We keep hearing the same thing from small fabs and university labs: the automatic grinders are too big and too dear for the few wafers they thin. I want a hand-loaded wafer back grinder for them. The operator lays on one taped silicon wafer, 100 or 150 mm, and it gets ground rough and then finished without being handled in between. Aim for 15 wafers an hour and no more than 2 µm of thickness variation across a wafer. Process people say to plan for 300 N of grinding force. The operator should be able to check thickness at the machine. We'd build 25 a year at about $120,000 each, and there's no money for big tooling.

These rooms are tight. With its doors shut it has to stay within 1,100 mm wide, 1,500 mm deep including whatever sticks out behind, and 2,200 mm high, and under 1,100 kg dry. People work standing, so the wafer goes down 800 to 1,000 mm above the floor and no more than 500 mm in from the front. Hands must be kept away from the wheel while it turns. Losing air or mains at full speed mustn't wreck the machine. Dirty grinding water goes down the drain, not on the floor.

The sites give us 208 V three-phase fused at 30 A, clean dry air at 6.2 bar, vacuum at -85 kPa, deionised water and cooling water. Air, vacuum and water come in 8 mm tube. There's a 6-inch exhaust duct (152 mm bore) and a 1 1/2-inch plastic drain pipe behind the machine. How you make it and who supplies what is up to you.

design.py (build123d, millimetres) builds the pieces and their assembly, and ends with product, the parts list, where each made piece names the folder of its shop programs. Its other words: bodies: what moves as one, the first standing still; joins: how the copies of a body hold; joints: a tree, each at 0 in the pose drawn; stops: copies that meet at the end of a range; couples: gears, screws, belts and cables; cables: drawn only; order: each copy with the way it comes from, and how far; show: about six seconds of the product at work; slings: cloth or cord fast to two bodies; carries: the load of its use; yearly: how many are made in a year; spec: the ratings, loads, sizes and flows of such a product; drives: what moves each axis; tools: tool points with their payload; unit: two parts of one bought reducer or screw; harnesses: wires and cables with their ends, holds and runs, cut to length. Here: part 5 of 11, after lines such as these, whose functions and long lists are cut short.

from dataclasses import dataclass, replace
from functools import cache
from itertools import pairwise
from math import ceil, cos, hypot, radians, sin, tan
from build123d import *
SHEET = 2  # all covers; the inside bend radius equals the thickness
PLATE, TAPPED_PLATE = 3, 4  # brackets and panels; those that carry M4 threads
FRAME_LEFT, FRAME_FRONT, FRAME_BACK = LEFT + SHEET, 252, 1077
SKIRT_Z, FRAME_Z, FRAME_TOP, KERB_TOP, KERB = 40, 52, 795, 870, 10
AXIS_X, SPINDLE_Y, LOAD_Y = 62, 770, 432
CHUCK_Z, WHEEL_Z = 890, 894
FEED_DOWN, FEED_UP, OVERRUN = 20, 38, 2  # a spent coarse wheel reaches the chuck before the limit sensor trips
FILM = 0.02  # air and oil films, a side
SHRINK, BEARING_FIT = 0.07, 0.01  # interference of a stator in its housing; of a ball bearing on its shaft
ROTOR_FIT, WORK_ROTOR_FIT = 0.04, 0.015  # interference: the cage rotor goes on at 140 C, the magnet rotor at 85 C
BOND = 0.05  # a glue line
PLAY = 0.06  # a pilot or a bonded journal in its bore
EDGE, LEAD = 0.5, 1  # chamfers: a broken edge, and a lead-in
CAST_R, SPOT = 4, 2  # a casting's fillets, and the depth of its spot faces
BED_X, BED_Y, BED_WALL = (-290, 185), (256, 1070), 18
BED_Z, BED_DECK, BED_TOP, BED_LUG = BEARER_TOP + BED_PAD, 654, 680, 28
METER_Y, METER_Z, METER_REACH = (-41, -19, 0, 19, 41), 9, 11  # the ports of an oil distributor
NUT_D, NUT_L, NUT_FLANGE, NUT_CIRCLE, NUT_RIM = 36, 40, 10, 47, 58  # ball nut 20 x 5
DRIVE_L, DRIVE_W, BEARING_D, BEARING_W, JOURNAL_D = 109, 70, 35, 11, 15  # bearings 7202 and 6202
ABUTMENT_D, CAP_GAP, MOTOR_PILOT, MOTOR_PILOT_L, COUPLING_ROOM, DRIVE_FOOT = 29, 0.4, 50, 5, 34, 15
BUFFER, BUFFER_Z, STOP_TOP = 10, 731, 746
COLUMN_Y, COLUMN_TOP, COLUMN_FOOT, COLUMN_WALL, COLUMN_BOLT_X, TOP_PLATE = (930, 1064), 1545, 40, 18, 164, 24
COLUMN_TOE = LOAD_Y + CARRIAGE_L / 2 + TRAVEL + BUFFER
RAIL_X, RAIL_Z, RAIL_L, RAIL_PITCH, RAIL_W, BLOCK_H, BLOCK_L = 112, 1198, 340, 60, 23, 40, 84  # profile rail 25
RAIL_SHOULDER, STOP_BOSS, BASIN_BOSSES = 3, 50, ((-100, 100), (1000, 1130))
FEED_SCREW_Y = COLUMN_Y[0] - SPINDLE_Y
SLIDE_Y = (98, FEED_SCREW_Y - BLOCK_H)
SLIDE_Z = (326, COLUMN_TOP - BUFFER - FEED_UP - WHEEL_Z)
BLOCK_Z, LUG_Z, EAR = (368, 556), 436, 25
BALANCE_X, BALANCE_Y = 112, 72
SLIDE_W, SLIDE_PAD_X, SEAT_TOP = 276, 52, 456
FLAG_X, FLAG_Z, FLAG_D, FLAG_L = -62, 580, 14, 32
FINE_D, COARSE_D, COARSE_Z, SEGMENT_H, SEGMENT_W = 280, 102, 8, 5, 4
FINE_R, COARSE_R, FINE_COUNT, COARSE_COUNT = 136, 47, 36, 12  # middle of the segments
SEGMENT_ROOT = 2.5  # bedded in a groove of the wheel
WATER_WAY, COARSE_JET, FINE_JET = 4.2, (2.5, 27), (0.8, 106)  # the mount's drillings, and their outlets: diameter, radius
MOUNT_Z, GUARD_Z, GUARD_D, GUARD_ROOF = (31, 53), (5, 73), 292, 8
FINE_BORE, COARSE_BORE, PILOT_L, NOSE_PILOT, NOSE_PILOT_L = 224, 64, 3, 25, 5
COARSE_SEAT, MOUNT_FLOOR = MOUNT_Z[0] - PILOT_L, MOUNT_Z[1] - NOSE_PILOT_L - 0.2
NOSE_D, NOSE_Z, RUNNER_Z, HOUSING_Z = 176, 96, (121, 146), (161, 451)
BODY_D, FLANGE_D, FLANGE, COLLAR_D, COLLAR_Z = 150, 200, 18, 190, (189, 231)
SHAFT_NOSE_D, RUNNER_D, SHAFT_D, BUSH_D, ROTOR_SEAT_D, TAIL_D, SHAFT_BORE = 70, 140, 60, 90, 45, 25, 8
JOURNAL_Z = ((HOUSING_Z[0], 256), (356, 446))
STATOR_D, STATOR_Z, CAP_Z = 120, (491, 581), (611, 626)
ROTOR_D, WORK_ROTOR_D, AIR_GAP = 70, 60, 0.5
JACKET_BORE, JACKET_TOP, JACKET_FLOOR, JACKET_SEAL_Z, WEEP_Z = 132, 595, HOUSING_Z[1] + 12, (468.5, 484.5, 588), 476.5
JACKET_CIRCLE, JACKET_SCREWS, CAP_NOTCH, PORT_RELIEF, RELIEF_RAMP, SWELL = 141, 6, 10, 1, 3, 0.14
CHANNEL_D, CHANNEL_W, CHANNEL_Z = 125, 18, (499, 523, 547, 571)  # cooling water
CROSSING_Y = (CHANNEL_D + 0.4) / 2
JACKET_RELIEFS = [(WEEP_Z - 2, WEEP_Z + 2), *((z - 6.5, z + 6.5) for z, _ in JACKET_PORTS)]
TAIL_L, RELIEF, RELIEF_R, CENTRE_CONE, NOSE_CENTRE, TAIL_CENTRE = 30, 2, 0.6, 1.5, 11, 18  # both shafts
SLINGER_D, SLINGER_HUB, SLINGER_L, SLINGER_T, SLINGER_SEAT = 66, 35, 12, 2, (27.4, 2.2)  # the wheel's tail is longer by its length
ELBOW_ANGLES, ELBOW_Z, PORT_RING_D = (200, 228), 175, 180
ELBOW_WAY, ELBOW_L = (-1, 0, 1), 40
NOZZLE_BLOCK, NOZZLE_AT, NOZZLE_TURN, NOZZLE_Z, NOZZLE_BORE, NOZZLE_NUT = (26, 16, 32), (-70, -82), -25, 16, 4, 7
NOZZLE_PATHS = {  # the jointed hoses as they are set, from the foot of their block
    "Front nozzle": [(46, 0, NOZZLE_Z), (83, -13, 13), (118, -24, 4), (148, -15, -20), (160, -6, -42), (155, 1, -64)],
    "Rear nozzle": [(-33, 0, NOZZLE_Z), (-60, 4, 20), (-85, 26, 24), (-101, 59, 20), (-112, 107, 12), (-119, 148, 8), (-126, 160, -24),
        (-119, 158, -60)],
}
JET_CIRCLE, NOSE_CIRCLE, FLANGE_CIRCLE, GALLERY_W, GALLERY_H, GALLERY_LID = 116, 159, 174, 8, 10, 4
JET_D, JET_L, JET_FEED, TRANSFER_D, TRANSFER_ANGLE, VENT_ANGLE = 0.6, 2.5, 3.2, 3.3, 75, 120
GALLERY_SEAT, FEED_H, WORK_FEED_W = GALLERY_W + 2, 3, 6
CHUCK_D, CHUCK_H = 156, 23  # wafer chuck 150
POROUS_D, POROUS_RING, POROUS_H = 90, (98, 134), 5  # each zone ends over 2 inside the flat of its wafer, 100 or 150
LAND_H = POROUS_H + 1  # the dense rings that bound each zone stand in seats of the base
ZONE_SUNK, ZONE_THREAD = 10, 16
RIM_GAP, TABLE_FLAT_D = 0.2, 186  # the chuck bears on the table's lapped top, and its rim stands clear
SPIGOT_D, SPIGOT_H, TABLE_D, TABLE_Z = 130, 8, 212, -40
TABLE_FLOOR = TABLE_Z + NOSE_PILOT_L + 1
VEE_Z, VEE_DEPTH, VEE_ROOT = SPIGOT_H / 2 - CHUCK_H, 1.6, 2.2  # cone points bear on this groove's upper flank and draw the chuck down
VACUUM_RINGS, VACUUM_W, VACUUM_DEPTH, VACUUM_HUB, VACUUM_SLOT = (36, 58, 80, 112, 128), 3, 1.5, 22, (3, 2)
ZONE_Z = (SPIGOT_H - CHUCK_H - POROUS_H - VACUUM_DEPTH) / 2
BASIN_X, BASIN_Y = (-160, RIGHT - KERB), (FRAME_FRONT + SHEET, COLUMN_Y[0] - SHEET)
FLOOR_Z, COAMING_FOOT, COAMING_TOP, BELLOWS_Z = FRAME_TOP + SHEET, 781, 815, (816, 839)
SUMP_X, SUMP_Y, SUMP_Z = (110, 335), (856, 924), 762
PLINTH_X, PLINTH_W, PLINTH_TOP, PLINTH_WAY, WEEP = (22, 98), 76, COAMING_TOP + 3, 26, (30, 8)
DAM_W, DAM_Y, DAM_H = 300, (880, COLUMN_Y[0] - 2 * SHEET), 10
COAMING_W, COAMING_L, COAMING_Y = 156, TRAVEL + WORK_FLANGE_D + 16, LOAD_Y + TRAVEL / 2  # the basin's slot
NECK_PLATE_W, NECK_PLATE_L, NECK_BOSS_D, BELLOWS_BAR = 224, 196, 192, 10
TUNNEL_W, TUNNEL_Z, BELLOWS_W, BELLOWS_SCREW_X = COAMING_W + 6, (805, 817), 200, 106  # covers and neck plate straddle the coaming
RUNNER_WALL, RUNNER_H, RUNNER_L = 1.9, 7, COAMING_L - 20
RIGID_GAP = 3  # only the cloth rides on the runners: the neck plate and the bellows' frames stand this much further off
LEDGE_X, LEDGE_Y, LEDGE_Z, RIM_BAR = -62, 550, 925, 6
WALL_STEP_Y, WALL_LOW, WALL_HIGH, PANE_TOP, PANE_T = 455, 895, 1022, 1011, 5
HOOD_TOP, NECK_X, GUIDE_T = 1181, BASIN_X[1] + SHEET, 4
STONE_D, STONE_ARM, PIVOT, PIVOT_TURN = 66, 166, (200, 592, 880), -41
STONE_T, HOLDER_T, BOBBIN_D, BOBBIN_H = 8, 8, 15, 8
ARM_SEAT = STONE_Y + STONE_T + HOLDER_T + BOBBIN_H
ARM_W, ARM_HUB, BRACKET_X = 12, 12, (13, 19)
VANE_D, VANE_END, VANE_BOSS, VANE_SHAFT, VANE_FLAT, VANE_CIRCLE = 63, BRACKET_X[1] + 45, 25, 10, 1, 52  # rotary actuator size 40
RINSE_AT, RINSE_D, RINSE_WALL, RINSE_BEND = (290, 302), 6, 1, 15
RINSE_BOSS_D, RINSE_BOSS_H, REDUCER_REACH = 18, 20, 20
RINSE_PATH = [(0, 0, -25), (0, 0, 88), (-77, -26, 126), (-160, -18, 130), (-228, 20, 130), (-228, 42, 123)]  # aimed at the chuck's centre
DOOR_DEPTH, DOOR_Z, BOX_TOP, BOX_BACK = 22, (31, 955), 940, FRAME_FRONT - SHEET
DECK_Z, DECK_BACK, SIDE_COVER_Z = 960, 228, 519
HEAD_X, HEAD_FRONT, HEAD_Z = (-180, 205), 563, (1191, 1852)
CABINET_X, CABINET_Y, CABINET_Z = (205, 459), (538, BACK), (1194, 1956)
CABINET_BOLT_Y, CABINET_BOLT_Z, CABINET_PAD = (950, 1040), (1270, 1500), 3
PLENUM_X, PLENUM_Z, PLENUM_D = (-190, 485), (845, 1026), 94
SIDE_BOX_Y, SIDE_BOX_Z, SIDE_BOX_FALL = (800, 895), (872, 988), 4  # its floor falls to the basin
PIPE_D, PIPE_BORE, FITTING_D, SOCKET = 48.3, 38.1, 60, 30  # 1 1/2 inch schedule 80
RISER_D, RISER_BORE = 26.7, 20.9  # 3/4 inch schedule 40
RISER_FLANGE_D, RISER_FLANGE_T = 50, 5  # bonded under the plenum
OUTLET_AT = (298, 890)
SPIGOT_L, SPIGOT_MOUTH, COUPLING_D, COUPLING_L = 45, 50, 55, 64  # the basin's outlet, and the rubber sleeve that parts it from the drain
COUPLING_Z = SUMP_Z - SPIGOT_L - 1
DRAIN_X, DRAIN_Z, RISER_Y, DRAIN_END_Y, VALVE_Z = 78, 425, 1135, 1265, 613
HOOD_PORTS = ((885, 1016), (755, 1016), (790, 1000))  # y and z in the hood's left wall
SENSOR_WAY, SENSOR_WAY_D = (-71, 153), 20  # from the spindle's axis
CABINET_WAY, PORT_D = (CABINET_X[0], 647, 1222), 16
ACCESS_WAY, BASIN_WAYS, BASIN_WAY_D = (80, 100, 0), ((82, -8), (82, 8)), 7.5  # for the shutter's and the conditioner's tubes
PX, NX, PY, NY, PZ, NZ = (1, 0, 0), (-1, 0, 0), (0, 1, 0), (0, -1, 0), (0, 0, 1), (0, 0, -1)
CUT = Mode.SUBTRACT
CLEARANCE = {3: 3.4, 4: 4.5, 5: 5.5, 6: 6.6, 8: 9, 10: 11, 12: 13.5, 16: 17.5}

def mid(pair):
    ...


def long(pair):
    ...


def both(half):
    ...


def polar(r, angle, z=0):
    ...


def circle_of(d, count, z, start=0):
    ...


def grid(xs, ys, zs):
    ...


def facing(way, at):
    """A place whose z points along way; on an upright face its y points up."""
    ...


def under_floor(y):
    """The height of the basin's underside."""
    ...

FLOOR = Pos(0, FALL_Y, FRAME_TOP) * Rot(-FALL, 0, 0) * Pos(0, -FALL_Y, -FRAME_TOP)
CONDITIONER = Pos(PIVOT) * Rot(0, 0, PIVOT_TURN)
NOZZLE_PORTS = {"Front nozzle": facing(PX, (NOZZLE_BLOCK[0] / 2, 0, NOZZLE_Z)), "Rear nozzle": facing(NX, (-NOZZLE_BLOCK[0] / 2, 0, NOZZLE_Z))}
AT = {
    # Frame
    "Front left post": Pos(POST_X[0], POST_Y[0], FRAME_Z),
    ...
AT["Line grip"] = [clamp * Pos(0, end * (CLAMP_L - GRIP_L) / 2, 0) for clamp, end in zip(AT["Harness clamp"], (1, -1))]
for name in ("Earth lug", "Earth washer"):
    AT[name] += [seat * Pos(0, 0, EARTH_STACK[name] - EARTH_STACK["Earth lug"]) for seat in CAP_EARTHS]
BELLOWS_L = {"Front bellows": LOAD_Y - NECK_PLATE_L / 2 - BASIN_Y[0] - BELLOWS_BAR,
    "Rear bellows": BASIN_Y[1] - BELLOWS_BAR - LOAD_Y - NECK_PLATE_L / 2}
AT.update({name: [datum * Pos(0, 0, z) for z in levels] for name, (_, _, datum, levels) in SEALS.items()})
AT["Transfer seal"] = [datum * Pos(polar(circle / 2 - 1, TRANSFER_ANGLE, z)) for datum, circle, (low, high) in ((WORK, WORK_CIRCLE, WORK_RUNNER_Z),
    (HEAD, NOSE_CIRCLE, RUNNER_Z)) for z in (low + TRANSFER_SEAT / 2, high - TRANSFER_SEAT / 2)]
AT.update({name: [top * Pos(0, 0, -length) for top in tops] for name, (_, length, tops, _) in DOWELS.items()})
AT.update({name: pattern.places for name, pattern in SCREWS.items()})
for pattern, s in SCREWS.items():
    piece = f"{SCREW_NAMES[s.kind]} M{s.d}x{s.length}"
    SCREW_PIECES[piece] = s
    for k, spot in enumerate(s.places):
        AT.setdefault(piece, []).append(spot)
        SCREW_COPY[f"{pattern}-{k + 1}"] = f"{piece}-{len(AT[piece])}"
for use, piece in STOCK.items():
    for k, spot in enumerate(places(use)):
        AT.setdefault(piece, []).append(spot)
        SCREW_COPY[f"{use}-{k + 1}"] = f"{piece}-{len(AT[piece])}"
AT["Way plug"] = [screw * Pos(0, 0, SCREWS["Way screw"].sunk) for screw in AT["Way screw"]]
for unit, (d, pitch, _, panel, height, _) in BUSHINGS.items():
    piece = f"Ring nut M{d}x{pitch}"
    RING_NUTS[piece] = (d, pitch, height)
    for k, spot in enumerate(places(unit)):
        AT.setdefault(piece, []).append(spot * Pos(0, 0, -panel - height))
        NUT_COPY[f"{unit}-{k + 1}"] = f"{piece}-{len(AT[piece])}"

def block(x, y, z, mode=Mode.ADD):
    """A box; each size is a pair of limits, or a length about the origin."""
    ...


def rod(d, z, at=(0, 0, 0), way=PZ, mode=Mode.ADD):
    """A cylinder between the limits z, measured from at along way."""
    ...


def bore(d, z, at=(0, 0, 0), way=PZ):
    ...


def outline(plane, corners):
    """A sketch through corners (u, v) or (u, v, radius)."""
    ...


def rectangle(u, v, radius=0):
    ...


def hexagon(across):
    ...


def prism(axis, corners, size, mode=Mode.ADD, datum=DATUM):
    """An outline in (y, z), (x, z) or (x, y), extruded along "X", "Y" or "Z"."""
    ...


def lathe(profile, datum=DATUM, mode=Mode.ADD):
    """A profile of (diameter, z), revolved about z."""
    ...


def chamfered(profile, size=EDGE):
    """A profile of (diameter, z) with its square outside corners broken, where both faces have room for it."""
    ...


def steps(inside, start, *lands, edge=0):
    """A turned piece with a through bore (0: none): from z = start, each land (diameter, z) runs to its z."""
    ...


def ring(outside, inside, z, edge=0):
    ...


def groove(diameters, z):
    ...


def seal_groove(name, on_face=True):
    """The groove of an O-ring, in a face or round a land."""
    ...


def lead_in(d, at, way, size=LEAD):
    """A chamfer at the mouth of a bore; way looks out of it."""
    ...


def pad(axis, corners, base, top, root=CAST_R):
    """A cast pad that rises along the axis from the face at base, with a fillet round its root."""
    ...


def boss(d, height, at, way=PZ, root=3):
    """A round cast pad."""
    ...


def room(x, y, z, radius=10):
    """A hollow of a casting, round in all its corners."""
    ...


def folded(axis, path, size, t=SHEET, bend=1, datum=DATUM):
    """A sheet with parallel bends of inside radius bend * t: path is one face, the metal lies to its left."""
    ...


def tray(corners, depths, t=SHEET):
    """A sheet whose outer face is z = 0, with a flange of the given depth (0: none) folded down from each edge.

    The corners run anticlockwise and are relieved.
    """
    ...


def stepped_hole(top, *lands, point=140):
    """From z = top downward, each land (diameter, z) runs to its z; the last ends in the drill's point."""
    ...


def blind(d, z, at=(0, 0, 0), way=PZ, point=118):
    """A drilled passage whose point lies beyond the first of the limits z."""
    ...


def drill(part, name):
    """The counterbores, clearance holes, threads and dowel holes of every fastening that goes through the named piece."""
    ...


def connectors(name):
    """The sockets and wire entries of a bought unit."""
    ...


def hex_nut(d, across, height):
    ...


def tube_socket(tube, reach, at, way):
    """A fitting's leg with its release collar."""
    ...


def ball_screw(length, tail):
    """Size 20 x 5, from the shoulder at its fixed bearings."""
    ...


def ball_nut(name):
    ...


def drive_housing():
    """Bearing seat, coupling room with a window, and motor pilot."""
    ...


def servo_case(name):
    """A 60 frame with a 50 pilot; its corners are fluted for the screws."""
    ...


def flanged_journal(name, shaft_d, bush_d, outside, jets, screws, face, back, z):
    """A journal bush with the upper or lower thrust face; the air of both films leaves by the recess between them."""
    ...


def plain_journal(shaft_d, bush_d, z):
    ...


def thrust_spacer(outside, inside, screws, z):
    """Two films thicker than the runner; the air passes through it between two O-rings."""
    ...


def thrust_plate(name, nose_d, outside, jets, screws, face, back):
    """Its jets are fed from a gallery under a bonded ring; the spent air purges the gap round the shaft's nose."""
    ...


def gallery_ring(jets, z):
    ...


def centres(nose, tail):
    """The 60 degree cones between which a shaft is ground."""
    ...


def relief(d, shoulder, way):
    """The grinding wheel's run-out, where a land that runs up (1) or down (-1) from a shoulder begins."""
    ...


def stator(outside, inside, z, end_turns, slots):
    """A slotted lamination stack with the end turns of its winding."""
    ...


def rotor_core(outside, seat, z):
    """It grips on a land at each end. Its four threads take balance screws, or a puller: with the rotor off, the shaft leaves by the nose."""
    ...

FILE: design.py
def make_chuck_table():
    """The chuck's seat, with a skirt that throws the water clear of the bearing."""
    seat, top, hem, recess = -CHUCK_H - RIM_GAP, SPIGOT_H - CHUCK_H, TABLE_Z - 8, TABLE_FLOOR
    spigot, root = SPIGOT_D - PLAY, SPIGOT_D - PLAY - 2 * VEE_DEPTH
    with BuildPart() as part:
        lathe(chamfered([(0, top), (spigot, top), (spigot, seat), (TABLE_FLAT_D, seat), (TABLE_D, seat - 3, 4), (TABLE_D, hem),
            (TABLE_D - 8, hem), (TABLE_D - 8, TABLE_Z), (NOSE_PILOT, TABLE_Z), (NOSE_PILOT, recess), (0, recess)]))
        lathe([(spigot, VEE_Z + VEE_DEPTH), (root, VEE_Z), (root, VEE_Z - VEE_ROOT), (spigot, VEE_Z - VEE_ROOT)], mode=CUT)
        bore(SHAFT_BORE, (recess, top))
        with BuildSketch(Plane.XY.offset(top)):  # vacuum to the outer zone
            SlotCenterToCenter(VACUUM_RINGS[-2] - 1, VACUUM_SLOT[0])
        extrude(amount=-VACUUM_SLOT[1], mode=CUT)
        groove([VACUUM_RINGS[-2] + w for w in both(VACUUM_SLOT[0])], (top - VACUUM_SLOT[1], top))
        seal_groove("Chuck seal")
        seal_groove("Table seal")
        drill(part, "Chuck table")
    return part.part


def make_chuck_base():
    """It ends under the alumina, whose top is a wafer chuck 150 and is ground as one by the machine's own wheel."""
    floor, roof = -POROUS_H, SPIGOT_H - CHUCK_H
    channel = (floor - VACUUM_DEPTH, floor)
    with BuildPart() as part:
        lathe([(0, floor), (POROUS_RING[1] - 2 * BOND, floor), (POROUS_RING[1] - 2 * BOND, -LAND_H), (CHUCK_D, -LAND_H), (CHUCK_D, LEAD - CHUCK_H),
            (CHUCK_D - 2 * LEAD, -CHUCK_H), (SPIGOT_D, -CHUCK_H), (SPIGOT_D, roof), (0, roof)])
        lead_in(SPIGOT_D, (0, 0, -CHUCK_H), NZ)
        bore(SHAFT_BORE, (roof, 0))
        bore(VACUUM_HUB, channel)
        groove((POROUS_D - 2 * BOND, POROUS_RING[0] + 2 * BOND), (-LAND_H, floor))
        for d in VACUUM_RINGS:
            groove((d - VACUUM_W, d + VACUUM_W), channel)
        with PolarLocations(0, 4):  # spokes join the rings of each zone
            block((0, VACUUM_RINGS[-3] / 2), VACUUM_W, channel, CUT)
            block([d / 2 for d in VACUUM_RINGS[-2:]], VACUUM_W, channel, CUT)
        with PolarLocations(VACUUM_RINGS[-2] / 2, 2):
            bore(2, (roof, floor))
        with PolarLocations(CHUCK_D / 2, 2):  # run right in, the zone screws close these two feeds, for a 100 wafer on the disc alone
            bore(CLEARANCE[5], (-ZONE_SUNK, 0), (0, 0, ZONE_Z), PX)
        drill(part, "Chuck base")
    return part.part


def make_chuck_land():
    # Dense alumina: it seals the two zones from each other
    with BuildPart() as part:
        ring(POROUS_RING[0], POROUS_D, (-LAND_H, 0))
    return part.part


def make_chuck_rim():
    # Dense alumina: it seals and carries the wafer's edge
    with BuildPart() as part:
        ring(CHUCK_D, POROUS_RING[1], (-LAND_H, 0))
        chamfer(part.edges().group_by(Axis.Z)[-1].sort_by(SortBy.RADIUS)[-1], EDGE)
    return part.part


def make_porous_disc():
    with BuildPart() as part:
        rod(POROUS_D - 0.1, (-POROUS_H, 0))
    return part.part


def make_porous_ring():
    with BuildPart() as part:
        ring(POROUS_RING[1] - 0.1, POROUS_RING[0] + 0.1, (-POROUS_H, 0))
    return part.part


# ---------------------------------------------------------------- Basin, chamber and drain


def floor_plane(name, z):
    """A face of the basin's floor, in the named piece's coordinates."""
    return Plane(AT[name].inverse() * FLOOR * Pos(0, 0, z))


def roof_opening():
    bore(FLANGE_D + 6, (HOOD_TOP - SHEET, HOOD_TOP), (AXIS_X, SPINDLE_Y, 0))


def make_basin():
    (left, right), (front, back) = BASIN_X, BASIN_Y
    floor, spare = (FRAME_TOP, FLOOR_Z), 20
    with BuildPart() as part:
        folded("Y", [(left, WALL_HIGH), (left, FRAME_TOP), (right, FRAME_TOP), (right, WALL_HIGH + spare)],
            (front - spare, back + spare), datum=FLOOR)
        block(BASIN_X, BASIN_Y, (SUMP_Z, WALL_HIGH), Mode.INTERSECT)
        block((left, left + SHEET), BASIN_Y, (DECK_Z, WALL_HIGH), CUT)
        block((left, left + SHEET), (DECK_BACK + 1, front), (BOX_TOP + 2, DECK_Z))
        block((right - SHEET, right), (front, WALL_STEP_Y), (WALL_LOW, WALL_HIGH), CUT)
        prism("Z", rectangle(COAMING_W, COAMING_L, 2 * SHEET), (0, spare), CUT, AT["Coaming"][0])
        prism("Z", rectangle(long(SUMP_X) - 2 * SHEET, long(SUMP_Y) - 2 * SHEET, SHEET), floor, CUT, FLOOR * Pos(mid(SUMP_X), mid(SUMP_Y)))
        with Locations(FLOOR):
            bore(RINSE_BOSS_D + 0.04, floor, (*RINSE_AT, 0))
            bore(PLINTH_WAY, floor, (CONDITIONER * Pos(BASIN_WAYS[0][0], 0, -PIVOT[2])).position)
        window = rectangle((SIDE_BOX_Y[0] + SHEET, SIDE_BOX_Y[1] - SHEET), (SIDE_BOX_Z[0] + SHEET, SIDE_BOX_Z[1] - 8), SHEET)
        prism("X", window, (right - SHEET, right), CUT)  # its sill is the side box's floor
        drill(part, "Basin")
    return part.part


def make_drain_sump():
    # The head that the outlet needs, 10 at 15 l/min, stands in here and not on the floor. Its corners are welded shut
    with BuildPart() as part:
        tray(rectangle(long(SUMP_X), long(SUMP_Y)), [FRAME_TOP - SUMP_Z] * 4)
        split(bisect_by=floor_plane("Drain sump", FRAME_TOP), keep=Keep.BOTTOM)
        bore(SPIGOT_MOUTH, (-SHEET, 0), (AT["Drain sump"].inverse() * AT["Drain spigot"]).position)
    return part.part


def make_conditioner_plinth():
    # A level seat for the conditioner, which lifts its tubes' grommets above the coaming. Its foot and corners are welded shut
    with BuildPart() as part:
        tray(rectangle(PLINTH_X, PLINTH_W), [PLINTH_TOP - COAMING_FOOT] * 4)
        split(bisect_by=floor_plane("Conditioner plinth", FLOOR_Z))
        with Locations(*BASIN_WAYS):
            bore(BASIN_WAY_D, (-SHEET, 0))
    return part.part


def make_basin_front():
    left, right = BASIN_X
    with BuildPart() as part:
        prism("Y", [(left, FRAME_TOP), (right, FRAME_TOP), (right, BOX_TOP), (left, BOX_TOP)], (FRAME_FRONT, BASIN_Y[0]))
    return part.part


def make_basin_back():
    """The chamber's rear wall and the rear half of its roof."""
    with BuildPart() as part:
        folded("X", [(COLUMN_Y[0], COAMING_FOOT), (COLUMN_Y[0], HOOD_TOP), (SPINDLE_Y, HOOD_TOP)], BASIN_X)
        roof_opening()
        drill(part, "Basin back")
    return part.part


def make_coaming():
    # Half of the level wall that stands in the slot; the water runs down both its sides to the sump
    x, y = COAMING_W / 2, COAMING_L / 2
    with BuildPart() as part:
        folded("Z", [(0, -y), (x, -y), (x, y), (0, y)], (0, COAMING_TOP - COAMING_FOOT))
    return part.part


def make_bellows_bar():
    with BuildPart() as part:
        block(NECK_PLATE_W, 20, (0, BELLOWS_BAR))
        drill(part, "Bellows bar")
    return part.part


def make_ledge():
    drop, left = LEDGE_Z - COAMING_FOOT, BASIN_X[0] + 2 * SHEET - LEDGE_X
    with BuildPart() as part:
        tray(rectangle((left, 0), (BASIN_Y[0] - LEDGE_Y, 0)), (0, drop, drop, 0))
        split(bisect_by=floor_plane("Ledge", FLOOR_Z))
        block((left, left + WEEP[0]), (-SHEET, 0), (-drop, under_floor(LEDGE_Y) + SHEET + WEEP[1] - LEDGE_Z), CUT)  # drains the room under it
    return part.part


def make_rim_bar():
    """Stiffens the free edge of the basin's left wall, between the deck and the hood."""
    with BuildPart() as part:
        block(RIM_BAR, (0, HEAD_FRONT - DECK_BACK - 2), (0, RIM_BAR))
    return part.part


def make_oil_dam():
    # Oil that drips from the feed's rails runs off behind the chamber, down to the floor tray
    x, (front, back) = DAM_W / 2, DAM_Y
    with BuildPart() as part:
        folded("Z", [(-x, back), (-x, front), (x, front), (x, back)], (0, DAM_H))
    return part.part


def make_level_switch():
    with BuildPart() as part:
        prism("Z", hexagon(17), (0, 6))
        rod(14, (6, 22))
        bushing("Level switch")
        lathe([(0, -13), (8, -9), (0, -9)])
        connectors("Level switch")
    return part.part


def make_drain_spigot():
    with BuildPart() as part:
        lathe(chamfered([(PIPE_BORE, -SPIGOT_L), (PIPE_D, -SPIGOT_L), (PIPE_D, -10), (54, -10), (54, 0), (SPIGOT_MOUTH, 0), (PIPE_BORE, -6)]))
    return part.part


def make_drain_coupling():
    with BuildPart() as part:
        ring(COUPLING_D, PIPE_D - 0.6, both(COUPLING_L / 2))
    return part.part


def make_drain_clamp():
    return band_clamp(COUPLING_D)


def make_rinse_tube():
    with BuildPart() as part:
        with BuildLine() as path:
            FilletPolyline(*RINSE_PATH, radius=RINSE_BEND)
        with BuildSketch(Plane(RINSE_PATH[0])):
            Circle(RINSE_D / 2)
            Circle(RINSE_D / 2 - RINSE_WALL, mode=CUT)
        sweep(path=path.line)
    return part.part


def make_rinse_boss():
    # Steadies the tube on the basin's floor
    with BuildPart() as part:
        ring(RINSE_BOSS_D, 0, (0, RINSE_BOSS_H), EDGE)
        bore(RINSE_D, (0, RINSE_BOSS_H))
    return part.part


def make_rinse_union():
    with BuildPart() as part:
        rod(RINSE_D + 4, both(4))
        for tube, way in ((RINSE_D, PZ), (8, NZ)):
            tube_socket(tube, REDUCER_REACH, (0, 0, 0), way)
        bore(RINSE_D - 2 * RINSE_WALL, both(REDUCER_REACH))
    return part.part


def make_bellows_runner():
    with BuildPart() as part:
        prism("Y", rectangle(SHEET + 2 * RUNNER_WALL, (-RUNNER_H, RUNNER_WALL), 1), RUNNER_L)
        block(SHEET, RUNNER_L, (-RUNNER_H, 0), CUT)
    return part.part


def way_bellows(name, folds=14):
    """Pleated cloth between two end frames: an inverted U whose skirts hang outside the coaming, and whose stiffened folds ride on its runners."""
    length, cloth = BELLOWS_L[name], 4
    hem, roof = (z - mid(BELLOWS_Z) for z in TUNNEL_Z)
    pitch, depth = (length - 2 * PLATE) / (2 * folds), (BELLOWS_W - TUNNEL_W) / 2 - cloth

    def arch(out):
        x, y = TUNNEL_W / 2 + out, roof + out
        return [(x, hem), (x, y), (-x, y), (-x, hem)]

    with BuildPart() as part:
        creases = [(PLATE + k * pitch, depth * (k % 2)) for k in range(2 * folds + 1)]
        loft([outline(Plane.XY.offset(z), arch(out + cloth) + arch(out)[::-1]) for z, out in creases], ruled=True)
        for z in (0, length - PLATE):
            prism("Z", [*arch(RIGID_GAP)[::-1], (NECK_PLATE_W / 2, hem), *rectangle(NECK_PLATE_W, long(BELLOWS_Z))[2:], (-NECK_PLATE_W / 2, hem)],
                (z, z + PLATE))
        drill(part, name)
    return part.part


def make_front_bellows():
    return way_bellows("Front bellows")


def make_rear_bellows():
    return way_bellows("Rear bellows")


def make_hood():
    # Its seam with the basin's back is closed with sealant
    left, right = BASIN_X[0] + SHEET, BASIN_X[1] - SHEET
    with BuildPart() as part:
        folded("Y", [(right, 994), (right, HOOD_TOP), (left, HOOD_TOP), (left, BOX_TOP + 2)], (HEAD_FRONT, BASIN_Y[1] - 1))
        block(BASIN_X, (SPINDLE_Y - 0.5, BASIN_Y[1]), (HOOD_TOP - 2 * SHEET - 0.5, HOOD_TOP), CUT)
        roof_opening()
        for y, z in HOOD_PORTS:
            bore(PORT_D, (left, left + SHEET), (0, y, z), PX)
        drill(part, "Hood")
    return part.part


def make_shutter_guide():
    with BuildPart() as part:
        folded("X", [(22, 0), (0, 0), (0, -93)], 42, GUIDE_T)
        for z in (-30, -64):
            prism("Y", rectangle(7, (z - 10, z + 10), 3), (0, GUIDE_T), CUT)
    return part.part


def make_splash_pane():
    length, height = WALL_STEP_Y + 24 - FRAME_FRONT, PANE_TOP - KERB_TOP
    with BuildPart() as part:
        prism("X", [(0, 0), (length, 0), (length, height), (0, height, 8)], (0, PANE_T))
        drill(part, "Splash pane")
    return part.part


def make_pane_strip():
    with BuildPart() as part:
        block((0, PANE_T), (0, 24), (10, PANE_TOP - KERB_TOP))
        drill(part, "Pane strip")
    return part.part


def make_conditioner_bracket():
    face, foot = BRACKET_X[0], PLINTH_TOP - PIVOT[2]
    with BuildPart() as part:
        folded("Y", [(face, VANE_CIRCLE / 2 + 10), (face, foot), (face + 44, foot)], VANE_D + 1, long(BRACKET_X), 2)
        bore(VANE_BOSS + 0.5, BRACKET_X, way=PX)
        drill(part, "Conditioner bracket")
    return part.part


def make_conditioner_case():
    with BuildPart() as part:
        rod(VANE_BOSS, BRACKET_X, way=PX)
        rod(VANE_D, (BRACKET_X[1], VANE_END), way=PX)
        bore(VANE_SHAFT + 0.1, (BRACKET_X[0], VANE_END - 8), way=PX)
        drill(part, "Conditioner case")
    return part.part


def make_conditioner_shaft():
    with BuildPart() as part:
        rod(VANE_SHAFT, (-ARM_W / 2, VANE_END - 8), way=PX)
        block((-ARM_W / 2, BRACKET_X[0] - 1), (-VANE_SHAFT / 2, VANE_FLAT - VANE_SHAFT / 2), VANE_SHAFT, CUT)
    return part.part


def make_conditioner_arm():
    with BuildPart() as part:
        prism("X", [(-ARM_HUB, -ARM_HUB, 8), (ARM_HUB, -ARM_HUB, 8), (ARM_HUB, 70, 20), (ARM_SEAT + ARM_W, 122, 20),
            (ARM_SEAT + ARM_W, STONE_ARM + 12), (ARM_SEAT, STONE_ARM + 12), (ARM_SEAT, 128, 20), (-3, 80, 20), (-ARM_HUB, 14, 20)], ARM_W)
        bore(VANE_SHAFT, both(ARM_W / 2), way=PX)
        drill(part, "Conditioner arm")
    return part.part


def make_conditioner_stone():
    with BuildPart() as part:
        rod(STONE_D, (0, STONE_T))
    return part.part


def make_stone_holder():
    with BuildPart() as part:
        lathe([(0, 0), (STONE_D, 0), (STONE_D, 3), (44, HOLDER_T), (0, HOLDER_T)])
        drill(part, "Stone holder")
    return part.part


def make_stone_mount():
    # Its rubber lets the stone lie flat on the chuck as both wear
    with BuildPart() as part:
        steps(0, -5, (4, 0), (BOBBIN_D, 1.5), (BOBBIN_D - 1, BOBBIN_H - 1.5), (BOBBIN_D, BOBBIN_H))
        drill(part, "Stone mount")
    return part.part


def pipe(length, d=PIPE_D, inside=PIPE_BORE):
    with BuildPart() as part:
        ring(d, inside, (0, length))
    return part.part


def socket(way, d=PIPE_D, inside=PIPE_BORE):
    """A cemented socket and its passage from the fitting's centre."""
    bore(d + 0.1, (SOCKET, 2 * SOCKET), way=way)
    bore(inside, (0, SOCKET), way=way)


def make_down_pipe():
    return pipe(COUPLING_Z - 1 - DRAIN_Z - SOCKET)


def make_cross_pipe():
    return pipe(OUTLET_AT[0] - DRAIN_X - 2 * SOCKET)


def make_outlet_pipe():
    return pipe(RISER_Y - OUTLET_AT[1] - 2 * SOCKET)


def make_drain_nipple():
    return pipe(DRAIN_END_Y - RISER_Y - 2 * SOCKET)


def make_lower_riser():
    return pipe(VALVE_Z - DRAIN_Z - 2 * SOCKET, RISER_D, RISER_BORE)


def make_upper_riser():
    return pipe(PLENUM_Z[0] - RISER_FLANGE_T - VALVE_Z - SOCKET, RISER_D, RISER_BORE)

def make_riser_flange():
    with BuildPart() as part:
        steps(RISER_BORE, 0, (RISER_FLANGE_D, RISER_FLANGE_T), (36, SOCKET))
        bore(RISER_D + 0.1, (RISER_FLANGE_T, SOCKET))
    return part.part


def make_drain_elbow():
    with BuildPart() as part:
        with BuildSketch(Plane.YZ.offset(SOCKET)):
            Circle(FITTING_D / 2 - 3)
            Circle(PIPE_BORE / 2, mode=CUT)
        revolve(axis=Axis((SOCKET, 0, SOCKET), PY), revolution_arc=90)
        for way in (PX, PZ):
            rod(FITTING_D, (SOCKET, 2 * SOCKET), way=way)
            bore(PIPE_D + 0.1, (SOCKET, 2 * SOCKET), way=way)
    return part.part


def make_drain_tee():
    with BuildPart() as part:
        rod(FITTING_D, both(2 * SOCKET), way=PY)
        rod(36, (0, SOCKET + 22))
        socket(PY)
        socket(NY)
        socket(PZ, RISER_D, RISER_BORE)
    return part.part


def make_drain_union():
    with BuildPart() as part:
        steps(PIPE_BORE, -62, (FITTING_D + 4, -36), (84, -4), (FITTING_D + 4, SOCKET))
        with PolarLocations(42, 12):
            block(4, 6, (-36, -4))
        bore(PIPE_D + 0.1, (0, SOCKET))
        bore(PIPE_D + 0.1, (-62, SOCKET - 62))
    return part.part


def make_drain_valve_body():
    with BuildPart() as part:
        steps(0, -50, (40, -44), (60, -22), (50, 22), (60, 44), (40, 50))
        rod(24, (0, 36), way=PY)
        socket(PZ, RISER_D, RISER_BORE)
        socket(NZ, RISER_D, RISER_BORE)
        bore(12.1, (14, 36), way=PY)
    return part.part


def make_drain_valve_handle():
    with BuildPart() as part:
        rod(12, (14, 38), way=PY)
        prism("Y", [(-7, -42, 4), (7, -42, 4), (14, 0, 20), (7, 42, 4), (-7, 42, 4), (-14, 0, 20)], (36.1, 54))
    return part.part


# ---------------------------------------------------------------- Column and feed


def column_casting(stock=0):
    # A cored iron box with a channel in its face for the feed screw
    wall, face, back = COLUMN_WALL, COLUMN_Y[0] - stock, COLUMN_Y[1]
    front, foot, top, low, high, waist = COLUMN_Y[0] + 4, BED_TOP + COLUMN_FOOT + SPOT, COLUMN_TOP + stock, 144, 136, (1150, 1185)
    floor = WHEEL_Z + LUG_Z - FEED_DOWN - BUFFER + SPOT
    half = [(BED_X[1] - 2, BED_TOP - stock), (BED_X[1] - 2, foot, 3), (low, foot, CAST_R), (low, waist[0], 20), (high, waist[1], 20), (high, top)]
    with BuildPart() as part:
        prism("Y", half + [(-x, *rest) for x, *rest in half[::-1]], (COLUMN_TOE + 3, back))
        prism("X", [(COLUMN_TOE, foot), (front, foot, 8), (front, top), (COLUMN_TOE, top)], 2 * BED_X[1], CUT)
        prism("Y", rectangle(STOP_BOSS, (BED_TOP + 20, STOP_TOP), 6), (COLUMN_TOE - stock, front))  # the carriage's rear stop
        for side in (-1, 1):  # each rail lies against a shoulder
            flank, rail_z = RAIL_X - RAIL_W / 2, (RAIL_Z - 2, RAIL_Z + RAIL_L + 2)
            pad("Y", rectangle((side * (flank - 8), side * (flank + RAIL_W + 5)), rail_z, 3), front, face - RAIL_SHOULDER, 3)
            block((side * (flank + stock), side * high), (face - RAIL_SHOULDER, face), rail_z, CUT)
        pad("Y", rectangle((FLAG_X - 10, FLAG_X + 10), [WHEEL_Z + FLAG_Z + z for z in (-FEED_DOWN - 20, FEED_UP + 20)], 3),
            front, face, 3)  # limit sensors
        for point in grid(BASIN_BOSSES[0], front, BASIN_BOSSES[1]):
            boss(24, front - face, point, NY)
        for z in CABINET_BOLT_Z:
            pad("X", rectangle((front + 5, back - 5), (z - 20, z + 20), 6), high, CABINET_X[0] - CABINET_PAD - AXIS_X + stock, 3)
        for side, z in ((low, (foot, 920)), (low, (920 + wall, waist[0] - 10)), (high, (waist[0] + 8, floor - 52))):
            room(2 * (side - wall), (front + wall, back - wall), z, 12)
            bore(60, (back - wall - 1, back), (0, 0, mid(z)), PY)  # core and sling holes
        upper = (floor - 52 + wall, COLUMN_TOP - 34)
        room(2 * (high - wall), (front + 38 + wall, back - wall), upper, 12)
        for side in (-1, 1):
            room((side * (42 + wall), side * (high - wall)), (front + wall, back - wall), upper, 12)
        bore(110, (back - wall - 1, back), (0, 0, mid(upper)), PY)
        room(84, (front - 20, front + 38), (floor, top + 20), 8)
        bore(28, (floor - 30, floor + 1), (0, COLUMN_Y[0], 0))  # the screw's end
    return part.part


def make_column():
    with BuildPart() as part:
        add(column_casting())
        drill(part, "Column")
    return part.part


def make_feed_rail():
    with BuildPart() as part:
        prism("Z", [(-11.5, 0), (-11.5, -8), (-8.5, -11), (-11.5, -15), (-11.5, -22), (11.5, -22), (11.5, -15), (8.5, -11), (11.5, -8), (11.5, 0)],
            (0, RAIL_L))
        drill(part, "Feed rail")
    return part.part


def make_feed_block():
    with BuildPart() as part:
        block(48, (-BLOCK_H, -5.5), 58)
        block(46, (1 - BLOCK_H, -5.5), BLOCK_L)  # end caps and wipers
        prism("Z", [(-11.55, 0), (-11.55, -8), (-8.55, -11), (-11.55, -15), (-11.55, -22.05), (11.55, -22.05), (11.55, -15), (8.55, -11), (11.55, -8),
            (11.55, 0)], BLOCK_L, CUT)
        drill(part, "Feed block")
    return part.part


def slide_casting(stock=0):
    # Plate, spindle seat, nut lug and balance ears in one
    front, back, low, top = SLIDE_Y[0] - SPOT, SLIDE_Y[1] + stock, SLIDE_Z[0] - stock, SLIDE_Z[1] + stock
    web, recess, seat_d = 68, SLIDE_Y[1] - 4, BODY_D + 26
    with BuildPart() as part:
        half = [(SLIDE_W / 2, front, 3), (SLIDE_W / 2, back), (SLIDE_PAD_X, back), (SLIDE_PAD_X, recess, 3)]
        prism("Z", half + [(-x, *rest) for x, *rest in half[::-1]], (low, top))
        half = [(web, 0), (web, front, 8), (web + 10, front), (web + 10, front + 5)]
        prism("Z", half + [(-x, *rest) for x, *rest in half[::-1]], (low, SEAT_TOP))
        lathe([(0, low), (FLANGE_D, low), (FLANGE_D, SLIDE_Z[0] + 12, 3), (seat_d, SLIDE_Z[0] + 12, 5), (seat_d, SEAT_TOP, CAST_R), (0, SEAT_TOP)])
        for point in circle_of(FLANGE_CIRCLE, 6, 0, 30):  # bosses for the flange's screws
            lathe([(0, low), (24, low), (24, SLIDE_Z[0] + 32, 5), (0, SLIDE_Z[0] + 32)], Pos(point))
        half = [(40, recess - 5), (40, recess), (32, recess, 6), (32, FEED_SCREW_Y + 32, 8)]
        prism("Z", half + [(-x, *rest) for x, *rest in half[::-1]], (LUG_Z, LUG_Z + NUT_L - SPOT))
        rod(NUT_RIM + 2, (LUG_Z, LUG_Z + NUT_L + stock), (0, FEED_SCREW_Y, 0))
        for side in (-1, 1):
            prism("X", [(56, SEAT_TOP - 6), (front, SEAT_TOP - 6), (front, SLIDE_Z[1] - 10), (front - 8, SLIDE_Z[1] - 10, CAST_R)],
                (side * (web - 16), side * web))
            prism("Z", rectangle((side * (BALANCE_X - 20), side * (BALANCE_X + 20)), (BALANCE_Y - 20, front + 10), 8),
                (LUG_Z - SPOT, LUG_Z + EAR + SPOT))
        bore(BODY_D - 2 * stock, (low, SEAT_TOP))
        bore(BODY_D + 4, (SEAT_TOP - 10, top))
    return part.part


def make_slide():
    with BuildPart() as part:
        add(slide_casting())
        lead_in(BODY_D, (0, 0, SLIDE_Z[0]), NZ)
        bore(NUT_D, (LUG_Z, LUG_Z + NUT_L), (0, FEED_SCREW_Y, 0))
        with Locations(*grid(both(BALANCE_X), BALANCE_Y, LUG_Z)):
            bore(CLEARANCE[12], (0, EAR))
            for z in ((-SPOT, 0), (EAR, EAR + SPOT)):
                bore(EAR, z)
        drill(part, "Slide")
    return part.part


def make_feed_flag():
    # The target of both limit sensors
    with BuildPart() as part:
        ring(FLAG_D, 0, (0, FLAG_L), EDGE)
        drill(part, "Feed flag")
    return part.part


def make_oil_distributor():
    # A junction bar with a metering unit for each point
    with BuildPart() as part:
        block(16, 100, (0, 2 * METER_Z))
        for y in METER_Y:
            prism("Z", hexagon(8), 2 * METER_REACH, datum=facing(PX, (0, y, METER_Z)))
        drill(part, "Oil distributor")
    return part.part


def make_top_plate():
    with BuildPart() as part:
        prism("Z", rectangle(SLIDE_W, (BALANCE_Y - 28, COLUMN_Y[1] - SPINDLE_Y), 10), (0, TOP_PLATE))
        bore(BODY_D + 24, (0, TOP_PLATE))
        bore(62, (0, TOP_PLATE), (0, FEED_SCREW_Y, 0))
        bore(SENSOR_WAY_D, (0, TOP_PLATE), (*SENSOR_WAY, 0))  # for the limit sensors' leads
        drill(part, "Top plate")
    return part.part


def make_feed_ball_screw():
    return ball_screw(280, 0)


def make_feed_ball_nut():
    return ball_nut("Feed ball nut")


def make_feed_motor_case():
    return servo_case("Feed motor case")


def make_feed_motor_shaft():
    with BuildPart() as part:
        rod(14, (-30, 40))
    return part.part


def make_feed_drive_housing():
    with BuildPart() as part:
        drive_housing()
        for side in (-1, 1):
            block((side * DRIVE_W / 2, side * 57), DRIVE_W, (0, DRIVE_FOOT))
        drill(part, "Feed drive housing")
    return part.part


def make_balance_cylinder():
    with BuildPart() as part:
        steps(0, -20, (30, 0), (46, 24), (44, 116), (46, 140))
        bore(16.1, (-20, 24))
        bore(40, (24, 116))
        bore(4, (12, 24), (12, 0, 0))  # from the port to the rod's side
        bore(4, (116, 140))  # breather
        drill(part, "Balance cylinder")
    return part.part


def make_balance_regulator():
    # Holds 5 bar under both pistons, which then carry 1050 N of the head's weight
    with BuildPart() as part:
        block(58, 30, (0, PLATE))
        prism("Z", rectangle(36, 36, 3), (PLATE, 52))
        lathe([(0, 52), (30, 52), (22, 66), (10, 66), (10, 74), (26, 74), (26, 90, 3), (0, 90)])
        bore(4, both(18), (0, 0, 20), PY)
        drill(part, "Balance regulator")
    return part.part


def make_balance_rod():
    ear = WHEEL_Z + LUG_Z - COLUMN_TOP - TOP_PLATE
    with BuildPart() as part:
        steps(0, ear - 15, (12, ear + EAR), (16, 51), (39.9, 71))
    return part.part


def make_balance_nut():
    return hex_nut(12, 18, 10.8)


def make_foot_nut():
    return hex_nut(20, 30, 10)


# ---------------------------------------------------------------- Grinding spindle and wheels


def make_spindle_housing():
    # It is lifted by a sling in the waist under its flange
    low, top = HOUSING_Z
    gallery, feed = JET_CIRCLE / 2, mid(JOURNAL_Z[1])
    with BuildPart() as part:
        steps(BUSH_D, low, (PORT_RING_D, COLLAR_Z[0]), (COLLAR_D, COLLAR_Z[1]), (BODY_D, SLIDE_Z[0] - FLANGE), (FLANGE_D, SLIDE_Z[0]),
            (BODY_D - PLAY, top), edge=LEAD)
        groove((JET_CIRCLE - GALLERY_W, JET_CIRCLE + GALLERY_W), (low, low + FEED_H))  # feeds the thrust jets
        seal_groove("Gallery seal")
        bore(6, (0, PORT_RING_D / 2), (0, 0, ELBOW_Z), polar(1, ELBOW_ANGLES[0]))  # one port feeds the lower journal, the other the gallery
        blind(5, (gallery, PORT_RING_D / 2), (0, 0, ELBOW_Z), polar(1, ELBOW_ANGLES[1]))
        blind(6, (feed + 6, low), polar(gallery, ELBOW_ANGLES[1]))
        bore(5, (0, BODY_D / 2), (0, 0, feed), polar(1, ELBOW_ANGLES[1]))
        bore(6, (0, BODY_D / 2), (0, 0, JOURNAL_Z[0][1] + 12), polar(1, ELBOW_ANGLES[0]))  # vent
        drill(part, "Spindle housing")
    return part.part


def make_thrust_journal():
    return flanged_journal("Thrust journal", SHAFT_D, BUSH_D, NOSE_D, JET_CIRCLE, NOSE_CIRCLE, RUNNER_Z[1], HOUSING_Z[0], JOURNAL_Z[0])


def make_upper_journal():
    return plain_journal(SHAFT_D, BUSH_D, JOURNAL_Z[1])


def make_spindle_shaft():
    # Each ground land ends in a relief
    nose, tail, journal = MOUNT_Z[1] - NOSE_PILOT_L, CAP_Z[1] + TAIL_L + SLINGER_L, SHAFT_D - 2 * FILM
    low, high = RUNNER_Z[0] + FILM, RUNNER_Z[1] - FILM
    with BuildPart() as part:
        steps(0, nose, (NOSE_PILOT - FILM, MOUNT_Z[1]), (SHAFT_NOSE_D, low), (RUNNER_D, high), (journal, STATOR_Z[0]),
            (ROTOR_SEAT_D + ROTOR_FIT, STATOR_Z[1] + 4), (TAIL_D, tail), edge=EDGE)
        relief(SHAFT_NOSE_D, low, -1)
        relief(SHAFT_D, high, 1)
        relief(ROTOR_SEAT_D, STATOR_Z[0], 1)
        relief(TAIL_D, STATOR_Z[1] + 4, 1)
        bore(SHAFT_BORE, (nose, tail))
        centres(nose, tail)
        drill(part, "Spindle shaft")
    return part.part


def make_thrust_spacer():
    with BuildPart() as part:
        thrust_spacer(NOSE_D, RUNNER_D + 4, NOSE_CIRCLE, RUNNER_Z)
        bore(5, (0, NOSE_D / 2), (0, 0, mid(RUNNER_Z)), polar(1, VENT_ANGLE))
        drill(part, "Thrust spacer")
    return part.part


def make_thrust_plate():
    return thrust_plate("Thrust plate", SHAFT_NOSE_D, NOSE_D, JET_CIRCLE, NOSE_CIRCLE, RUNNER_Z[0], NOSE_Z)


def make_gallery_ring():
    return gallery_ring(JET_CIRCLE, (NOSE_Z, NOSE_Z + GALLERY_LID))


def make_motor_housing():
    # A cooling sleeve, shrunk on the stator on the bench; the two lift out of the jacket by the outside flange, with all three O-rings.
    # The water climbs through four ring channels, crossing their lands at the back and the front in turn
    low, top, seat, land = JACKET_FLOOR + 0.5, CAP_Z[0], STATOR_D - SHRINK, JACKET_BORE - SWELL
    with BuildPart() as part:
        lathe(chamfered([(STATOR_D - 2, low), (land, low), (land, JACKET_TOP), (BODY_D - 1, JACKET_TOP), (BODY_D - 1, top), (seat, top),
            (seat, STATOR_Z[0]), (STATOR_D - 2, STATOR_Z[0])]))
        for z in CHANNEL_Z:
            groove((CHANNEL_D, JACKET_BORE), (z - CHANNEL_W / 2, z + CHANNEL_W / 2))
        for side, z in zip((1, -1, 1), zip(CHANNEL_Z, CHANNEL_Z[1:])):
            block(CHANNEL_D, (side * CROSSING_Y, side * JACKET_BORE), z, CUT)
        seal_groove("Jacket seal", on_face=False)
        bore(5, (0, BODY_D / 2), (0, 0, JACKET_TOP + 7), NX)  # vent, out of the way of drips
        drill(part, "Motor housing")
    return part.part


def make_water_jacket():
    # Each hole opens in a ramped relief, so that no O-ring passes over an edge. What gets past the lower water seal leaves by the weep hole,
    # and the ring below that keeps it from the motor
    low, pilot, wide = HOUSING_Z[1], BUSH_D - PLAY, JACKET_BORE + 2 * PORT_RELIEF
    with BuildPart() as part:
        lathe(chamfered([(SHAFT_D + 4, low - PILOT_L), (pilot, low - PILOT_L), (pilot, low), (BODY_D - 1, low), (BODY_D - 1, JACKET_TOP),
            (wide, JACKET_TOP), (JACKET_BORE, JACKET_TOP - RELIEF_RAMP), (JACKET_BORE, JACKET_FLOOR), (SHAFT_D + 4, JACKET_FLOOR)]))
        for below, above in JACKET_RELIEFS:
            lathe([(JACKET_BORE, below - RELIEF_RAMP), (wide, below), (wide, above), (JACKET_BORE, above + RELIEF_RAMP)], mode=CUT)
        bore(2.5, (0, BODY_D / 2), (0, 0, WEEP_Z), NY)
        drill(part, "Water jacket")
    return part.part


def make_spindle_stator():
    return stator(STATOR_D, ROTOR_D + 2 * AIR_GAP, STATOR_Z, 18, 24)


def make_spindle_rotor():
    with BuildPart() as part:
        rotor_core(ROTOR_D, ROTOR_SEAT_D, STATOR_Z)
        ring(ROTOR_D - 2, SHAFT_D + 2, (STATOR_Z[0] - 8, STATOR_Z[1] + 8), EDGE)  # the cage's end rings
        drill(part, "Spindle rotor")
    return part.part


def make_spindle_cap():
    with BuildPart() as part:
        steps(TAIL_D + 1, CAP_Z[0] - PILOT_L, (STATOR_D - SHRINK - PLAY, CAP_Z[0]), (BODY_D - 1, CAP_Z[1]), edge=EDGE)
        with BuildSketch(Plane.XY.offset(CAP_Z[0])), PolarLocations(JACKET_CIRCLE / 2 + CAP_NOTCH / 2, JACKET_SCREWS, 30):
            SlotCenterToCenter(CAP_NOTCH, CAP_NOTCH)  # round the heads of the motor housing's screws
        extrude(amount=long(CAP_Z), mode=CUT)
        drill(part, "Spindle cap")
    return part.part


def make_wheel_guard():
    low, top = GUARD_Z
    with BuildPart() as part:
        lathe(chamfered([(GUARD_D - 6, low), (GUARD_D, low), (GUARD_D, low + 22), (GUARD_D - 2, low + 23), (GUARD_D - 2, top - 8),
            (GUARD_D - 18, top), (170, top), (170, NOSE_Z), (120, NOSE_Z), (120, NOSE_Z - 6), (162, NOSE_Z - 6), (162, top - GUARD_ROOF),
            (GUARD_D - 16, top - GUARD_ROOF), (GUARD_D - 6, top - 13)]))
        drill(part, "Wheel guard")
    return part.part


def make_wheel_mount():
    # A pilot for each wheel
    seat, top = MOUNT_Z
    low = COARSE_SEAT - PILOT_L
    with BuildPart() as part:
        steps(0, low, (COARSE_BORE - PLAY, COARSE_SEAT), (FINE_BORE - PLAY, seat), (FINE_D, top), edge=EDGE)
        bore(NOSE_PILOT, (MOUNT_FLOOR, top))
        lead_in(NOSE_PILOT, (0, 0, top), PZ, EDGE)
        seal_groove("Mount seal")
        blind(SHAFT_BORE, (mid(MOUNT_Z) - 4, top), point=140)
        # At full speed the outer jets pass under 4 of the 11 l/min; the rest leaves inside the coarse wheel, and flies on to the fine wheel's cone
        with PolarLocations(0, 4):
            bore(WATER_WAY, (0, FINE_D / 2), (0, 0, mid(MOUNT_Z)), PX)
            for d, r in (COARSE_JET, FINE_JET):
                blind(d, (mid(MOUNT_Z), low), (r, 0, 0))
            blind(JET_FEED, (mid(MOUNT_Z) - WATER_WAY, low), (FINE_JET[1], 0, 0))
        drill(part, "Wheel mount")
    return part.part


def segment_groove(r, face):
    groove([2 * r + w for w in both(SEGMENT_W + 2 * BOND)], (face, face + SEGMENT_ROOT))


def make_fine_wheel():
    with BuildPart() as part:
        lathe([(FINE_D, SEGMENT_H), (FINE_D, MOUNT_Z[0]), (FINE_BORE, MOUNT_Z[0]), (FINE_BORE, 14), (256, 14), (264, SEGMENT_H)])
        segment_groove(FINE_R, SEGMENT_H)
        chamfer(part.edges().group_by(Axis.Z)[-1], EDGE)
        drill(part, "Fine wheel")
    return part.part


def make_coarse_wheel():
    with BuildPart() as part:
        ring(COARSE_D, COARSE_BORE, (COARSE_Z + SEGMENT_H, COARSE_SEAT))
        segment_groove(COARSE_R, COARSE_Z + SEGMENT_H)
        chamfer(part.edges().group_by(Axis.Z)[-1], EDGE)
        lead_in(COARSE_BORE, (0, 0, COARSE_Z + SEGMENT_H), NZ)
        drill(part, "Coarse wheel")
    return part.part


def segment(r, length):
    """Curved to its wheel's groove."""
    with BuildPart() as part:
        with BuildSketch():
            with Locations((-r, 0)):
                Circle(r + SEGMENT_W / 2)
                Circle(r - SEGMENT_W / 2, mode=CUT)
            Rectangle(2 * SEGMENT_W, length, mode=Mode.INTERSECT)
        extrude(amount=SEGMENT_H + SEGMENT_ROOT)
    return part.part


def make_fine_segment():
    return segment(FINE_R, 19)


def make_coarse_segment():
    return segment(COARSE_R, 14)


def make_spindle_boot():
    top, cuff, wall = HOOD_TOP - SHEET - WHEEL_Z, (COLLAR_Z[0] + 2, COLLAR_Z[1]), 1.5
    folds = [(222 if k % 2 == 0 else 206, cuff[1] + 8 * (k + 1)) for k in range(6)]
    with BuildPart() as part:
        lathe([(COLLAR_D + 6, cuff[0]), (COLLAR_D + 6, cuff[1]), *folds, (212, top - 2), (256, top - 2), (256, top), (212 - 4 * wall, top),
            *((d - 4 * wall, z) for d, z in folds[::-1]), (COLLAR_D - 0.8, cuff[1]), (COLLAR_D - 0.8, cuff[0])])
        drill(part, "Spindle boot")
    return part.part


def band_clamp(d):
    with BuildPart() as part:
        ring(d + 1.6, d, (0, 12))
        block((d / 2 + 0.3, d / 2 + 9), 16, (0, 12))
        rod(8, (-14, 10), (d / 2 + 5, 0, 6), PY)
    return part.part


def make_boot_clamp():
    return band_clamp(COLLAR_D + 6)


def make_boot_ring():
    with BuildPart() as part:
        ring(256, 228, (0, 5))
        drill(part, "Boot ring")
    return part.part


def make_air_elbow():
    with BuildPart() as part:
        steps(0, -9, (10, 0), (14, 20))
        block(18, 22, (6, 24))
        rod(14, (0, 20), (0, 0, 15), ELBOW_WAY)
        prism("Z", hexagon(19), (18, ELBOW_L), datum=facing(ELBOW_WAY, (0, 0, 15)))
        bore(6, (-9, 16))
        bore(7, (-2, ELBOW_L), (0, 0, 15), ELBOW_WAY)
    return part.part


def hose_links(length):
    beads = round(length / 13)
    pitch = length / beads
    with BuildPart() as links:
        lathe([(0, 0), *(corner for k in range(beads) for corner in ((8, k * pitch), (13, (k + 0.55) * pitch))), (7, length), (0, length)])
    return links.part


def make_nozzle(name):
    """A jointed hose with a threaded foot and a round nozzle."""
    port = NOZZLE_PORTS[name]
    path = [tuple((port * Pos(0, 0, NOZZLE_NUT)).position), *NOZZLE_PATHS[name]]
    runs = [(facing(Vector(end) - Vector(start), start), (Vector(end) - Vector(start)).length) for start, end in zip(path, path[1:])]
    tip, tip_length = runs[-1]
    with BuildPart() as part:
        lathe(rectangle((0, 10), (-6, 0)), port)
        prism("Z", hexagon(14), (0, NOZZLE_NUT), datum=port)
        add([start * hose_links(length) for start, length in runs[:-1]])
        lathe([(0, 0), (8, 0), (13, 7), (NOZZLE_BORE + 2, tip_length), (0, tip_length)], tip)
        with Locations(*path[1:-1]):
            Sphere(5.8)
            Sphere(3, mode=CUT)
        add([start * stepped_hole(length, (NOZZLE_BORE, 1.5)) for start, length in runs[1:]], mode=CUT)
        lathe(rectangle((0, NOZZLE_BORE), (-6, NOZZLE_NUT + runs[0][1])), port, CUT)
    return part.part


def make_nozzle_block():
    """Stands on the guard and shares the water between both nozzles."""
    length, width, height = NOZZLE_BLOCK
    with BuildPart() as part:
        prism("Z", rectangle(length, width, 2), (0, height))
        bore(5, both(length / 2), (0, 0, NOZZLE_Z), PX)
        blind(4.2, (NOZZLE_Z, height), point=140)
        drill(part, "Nozzle block")
    return part.part
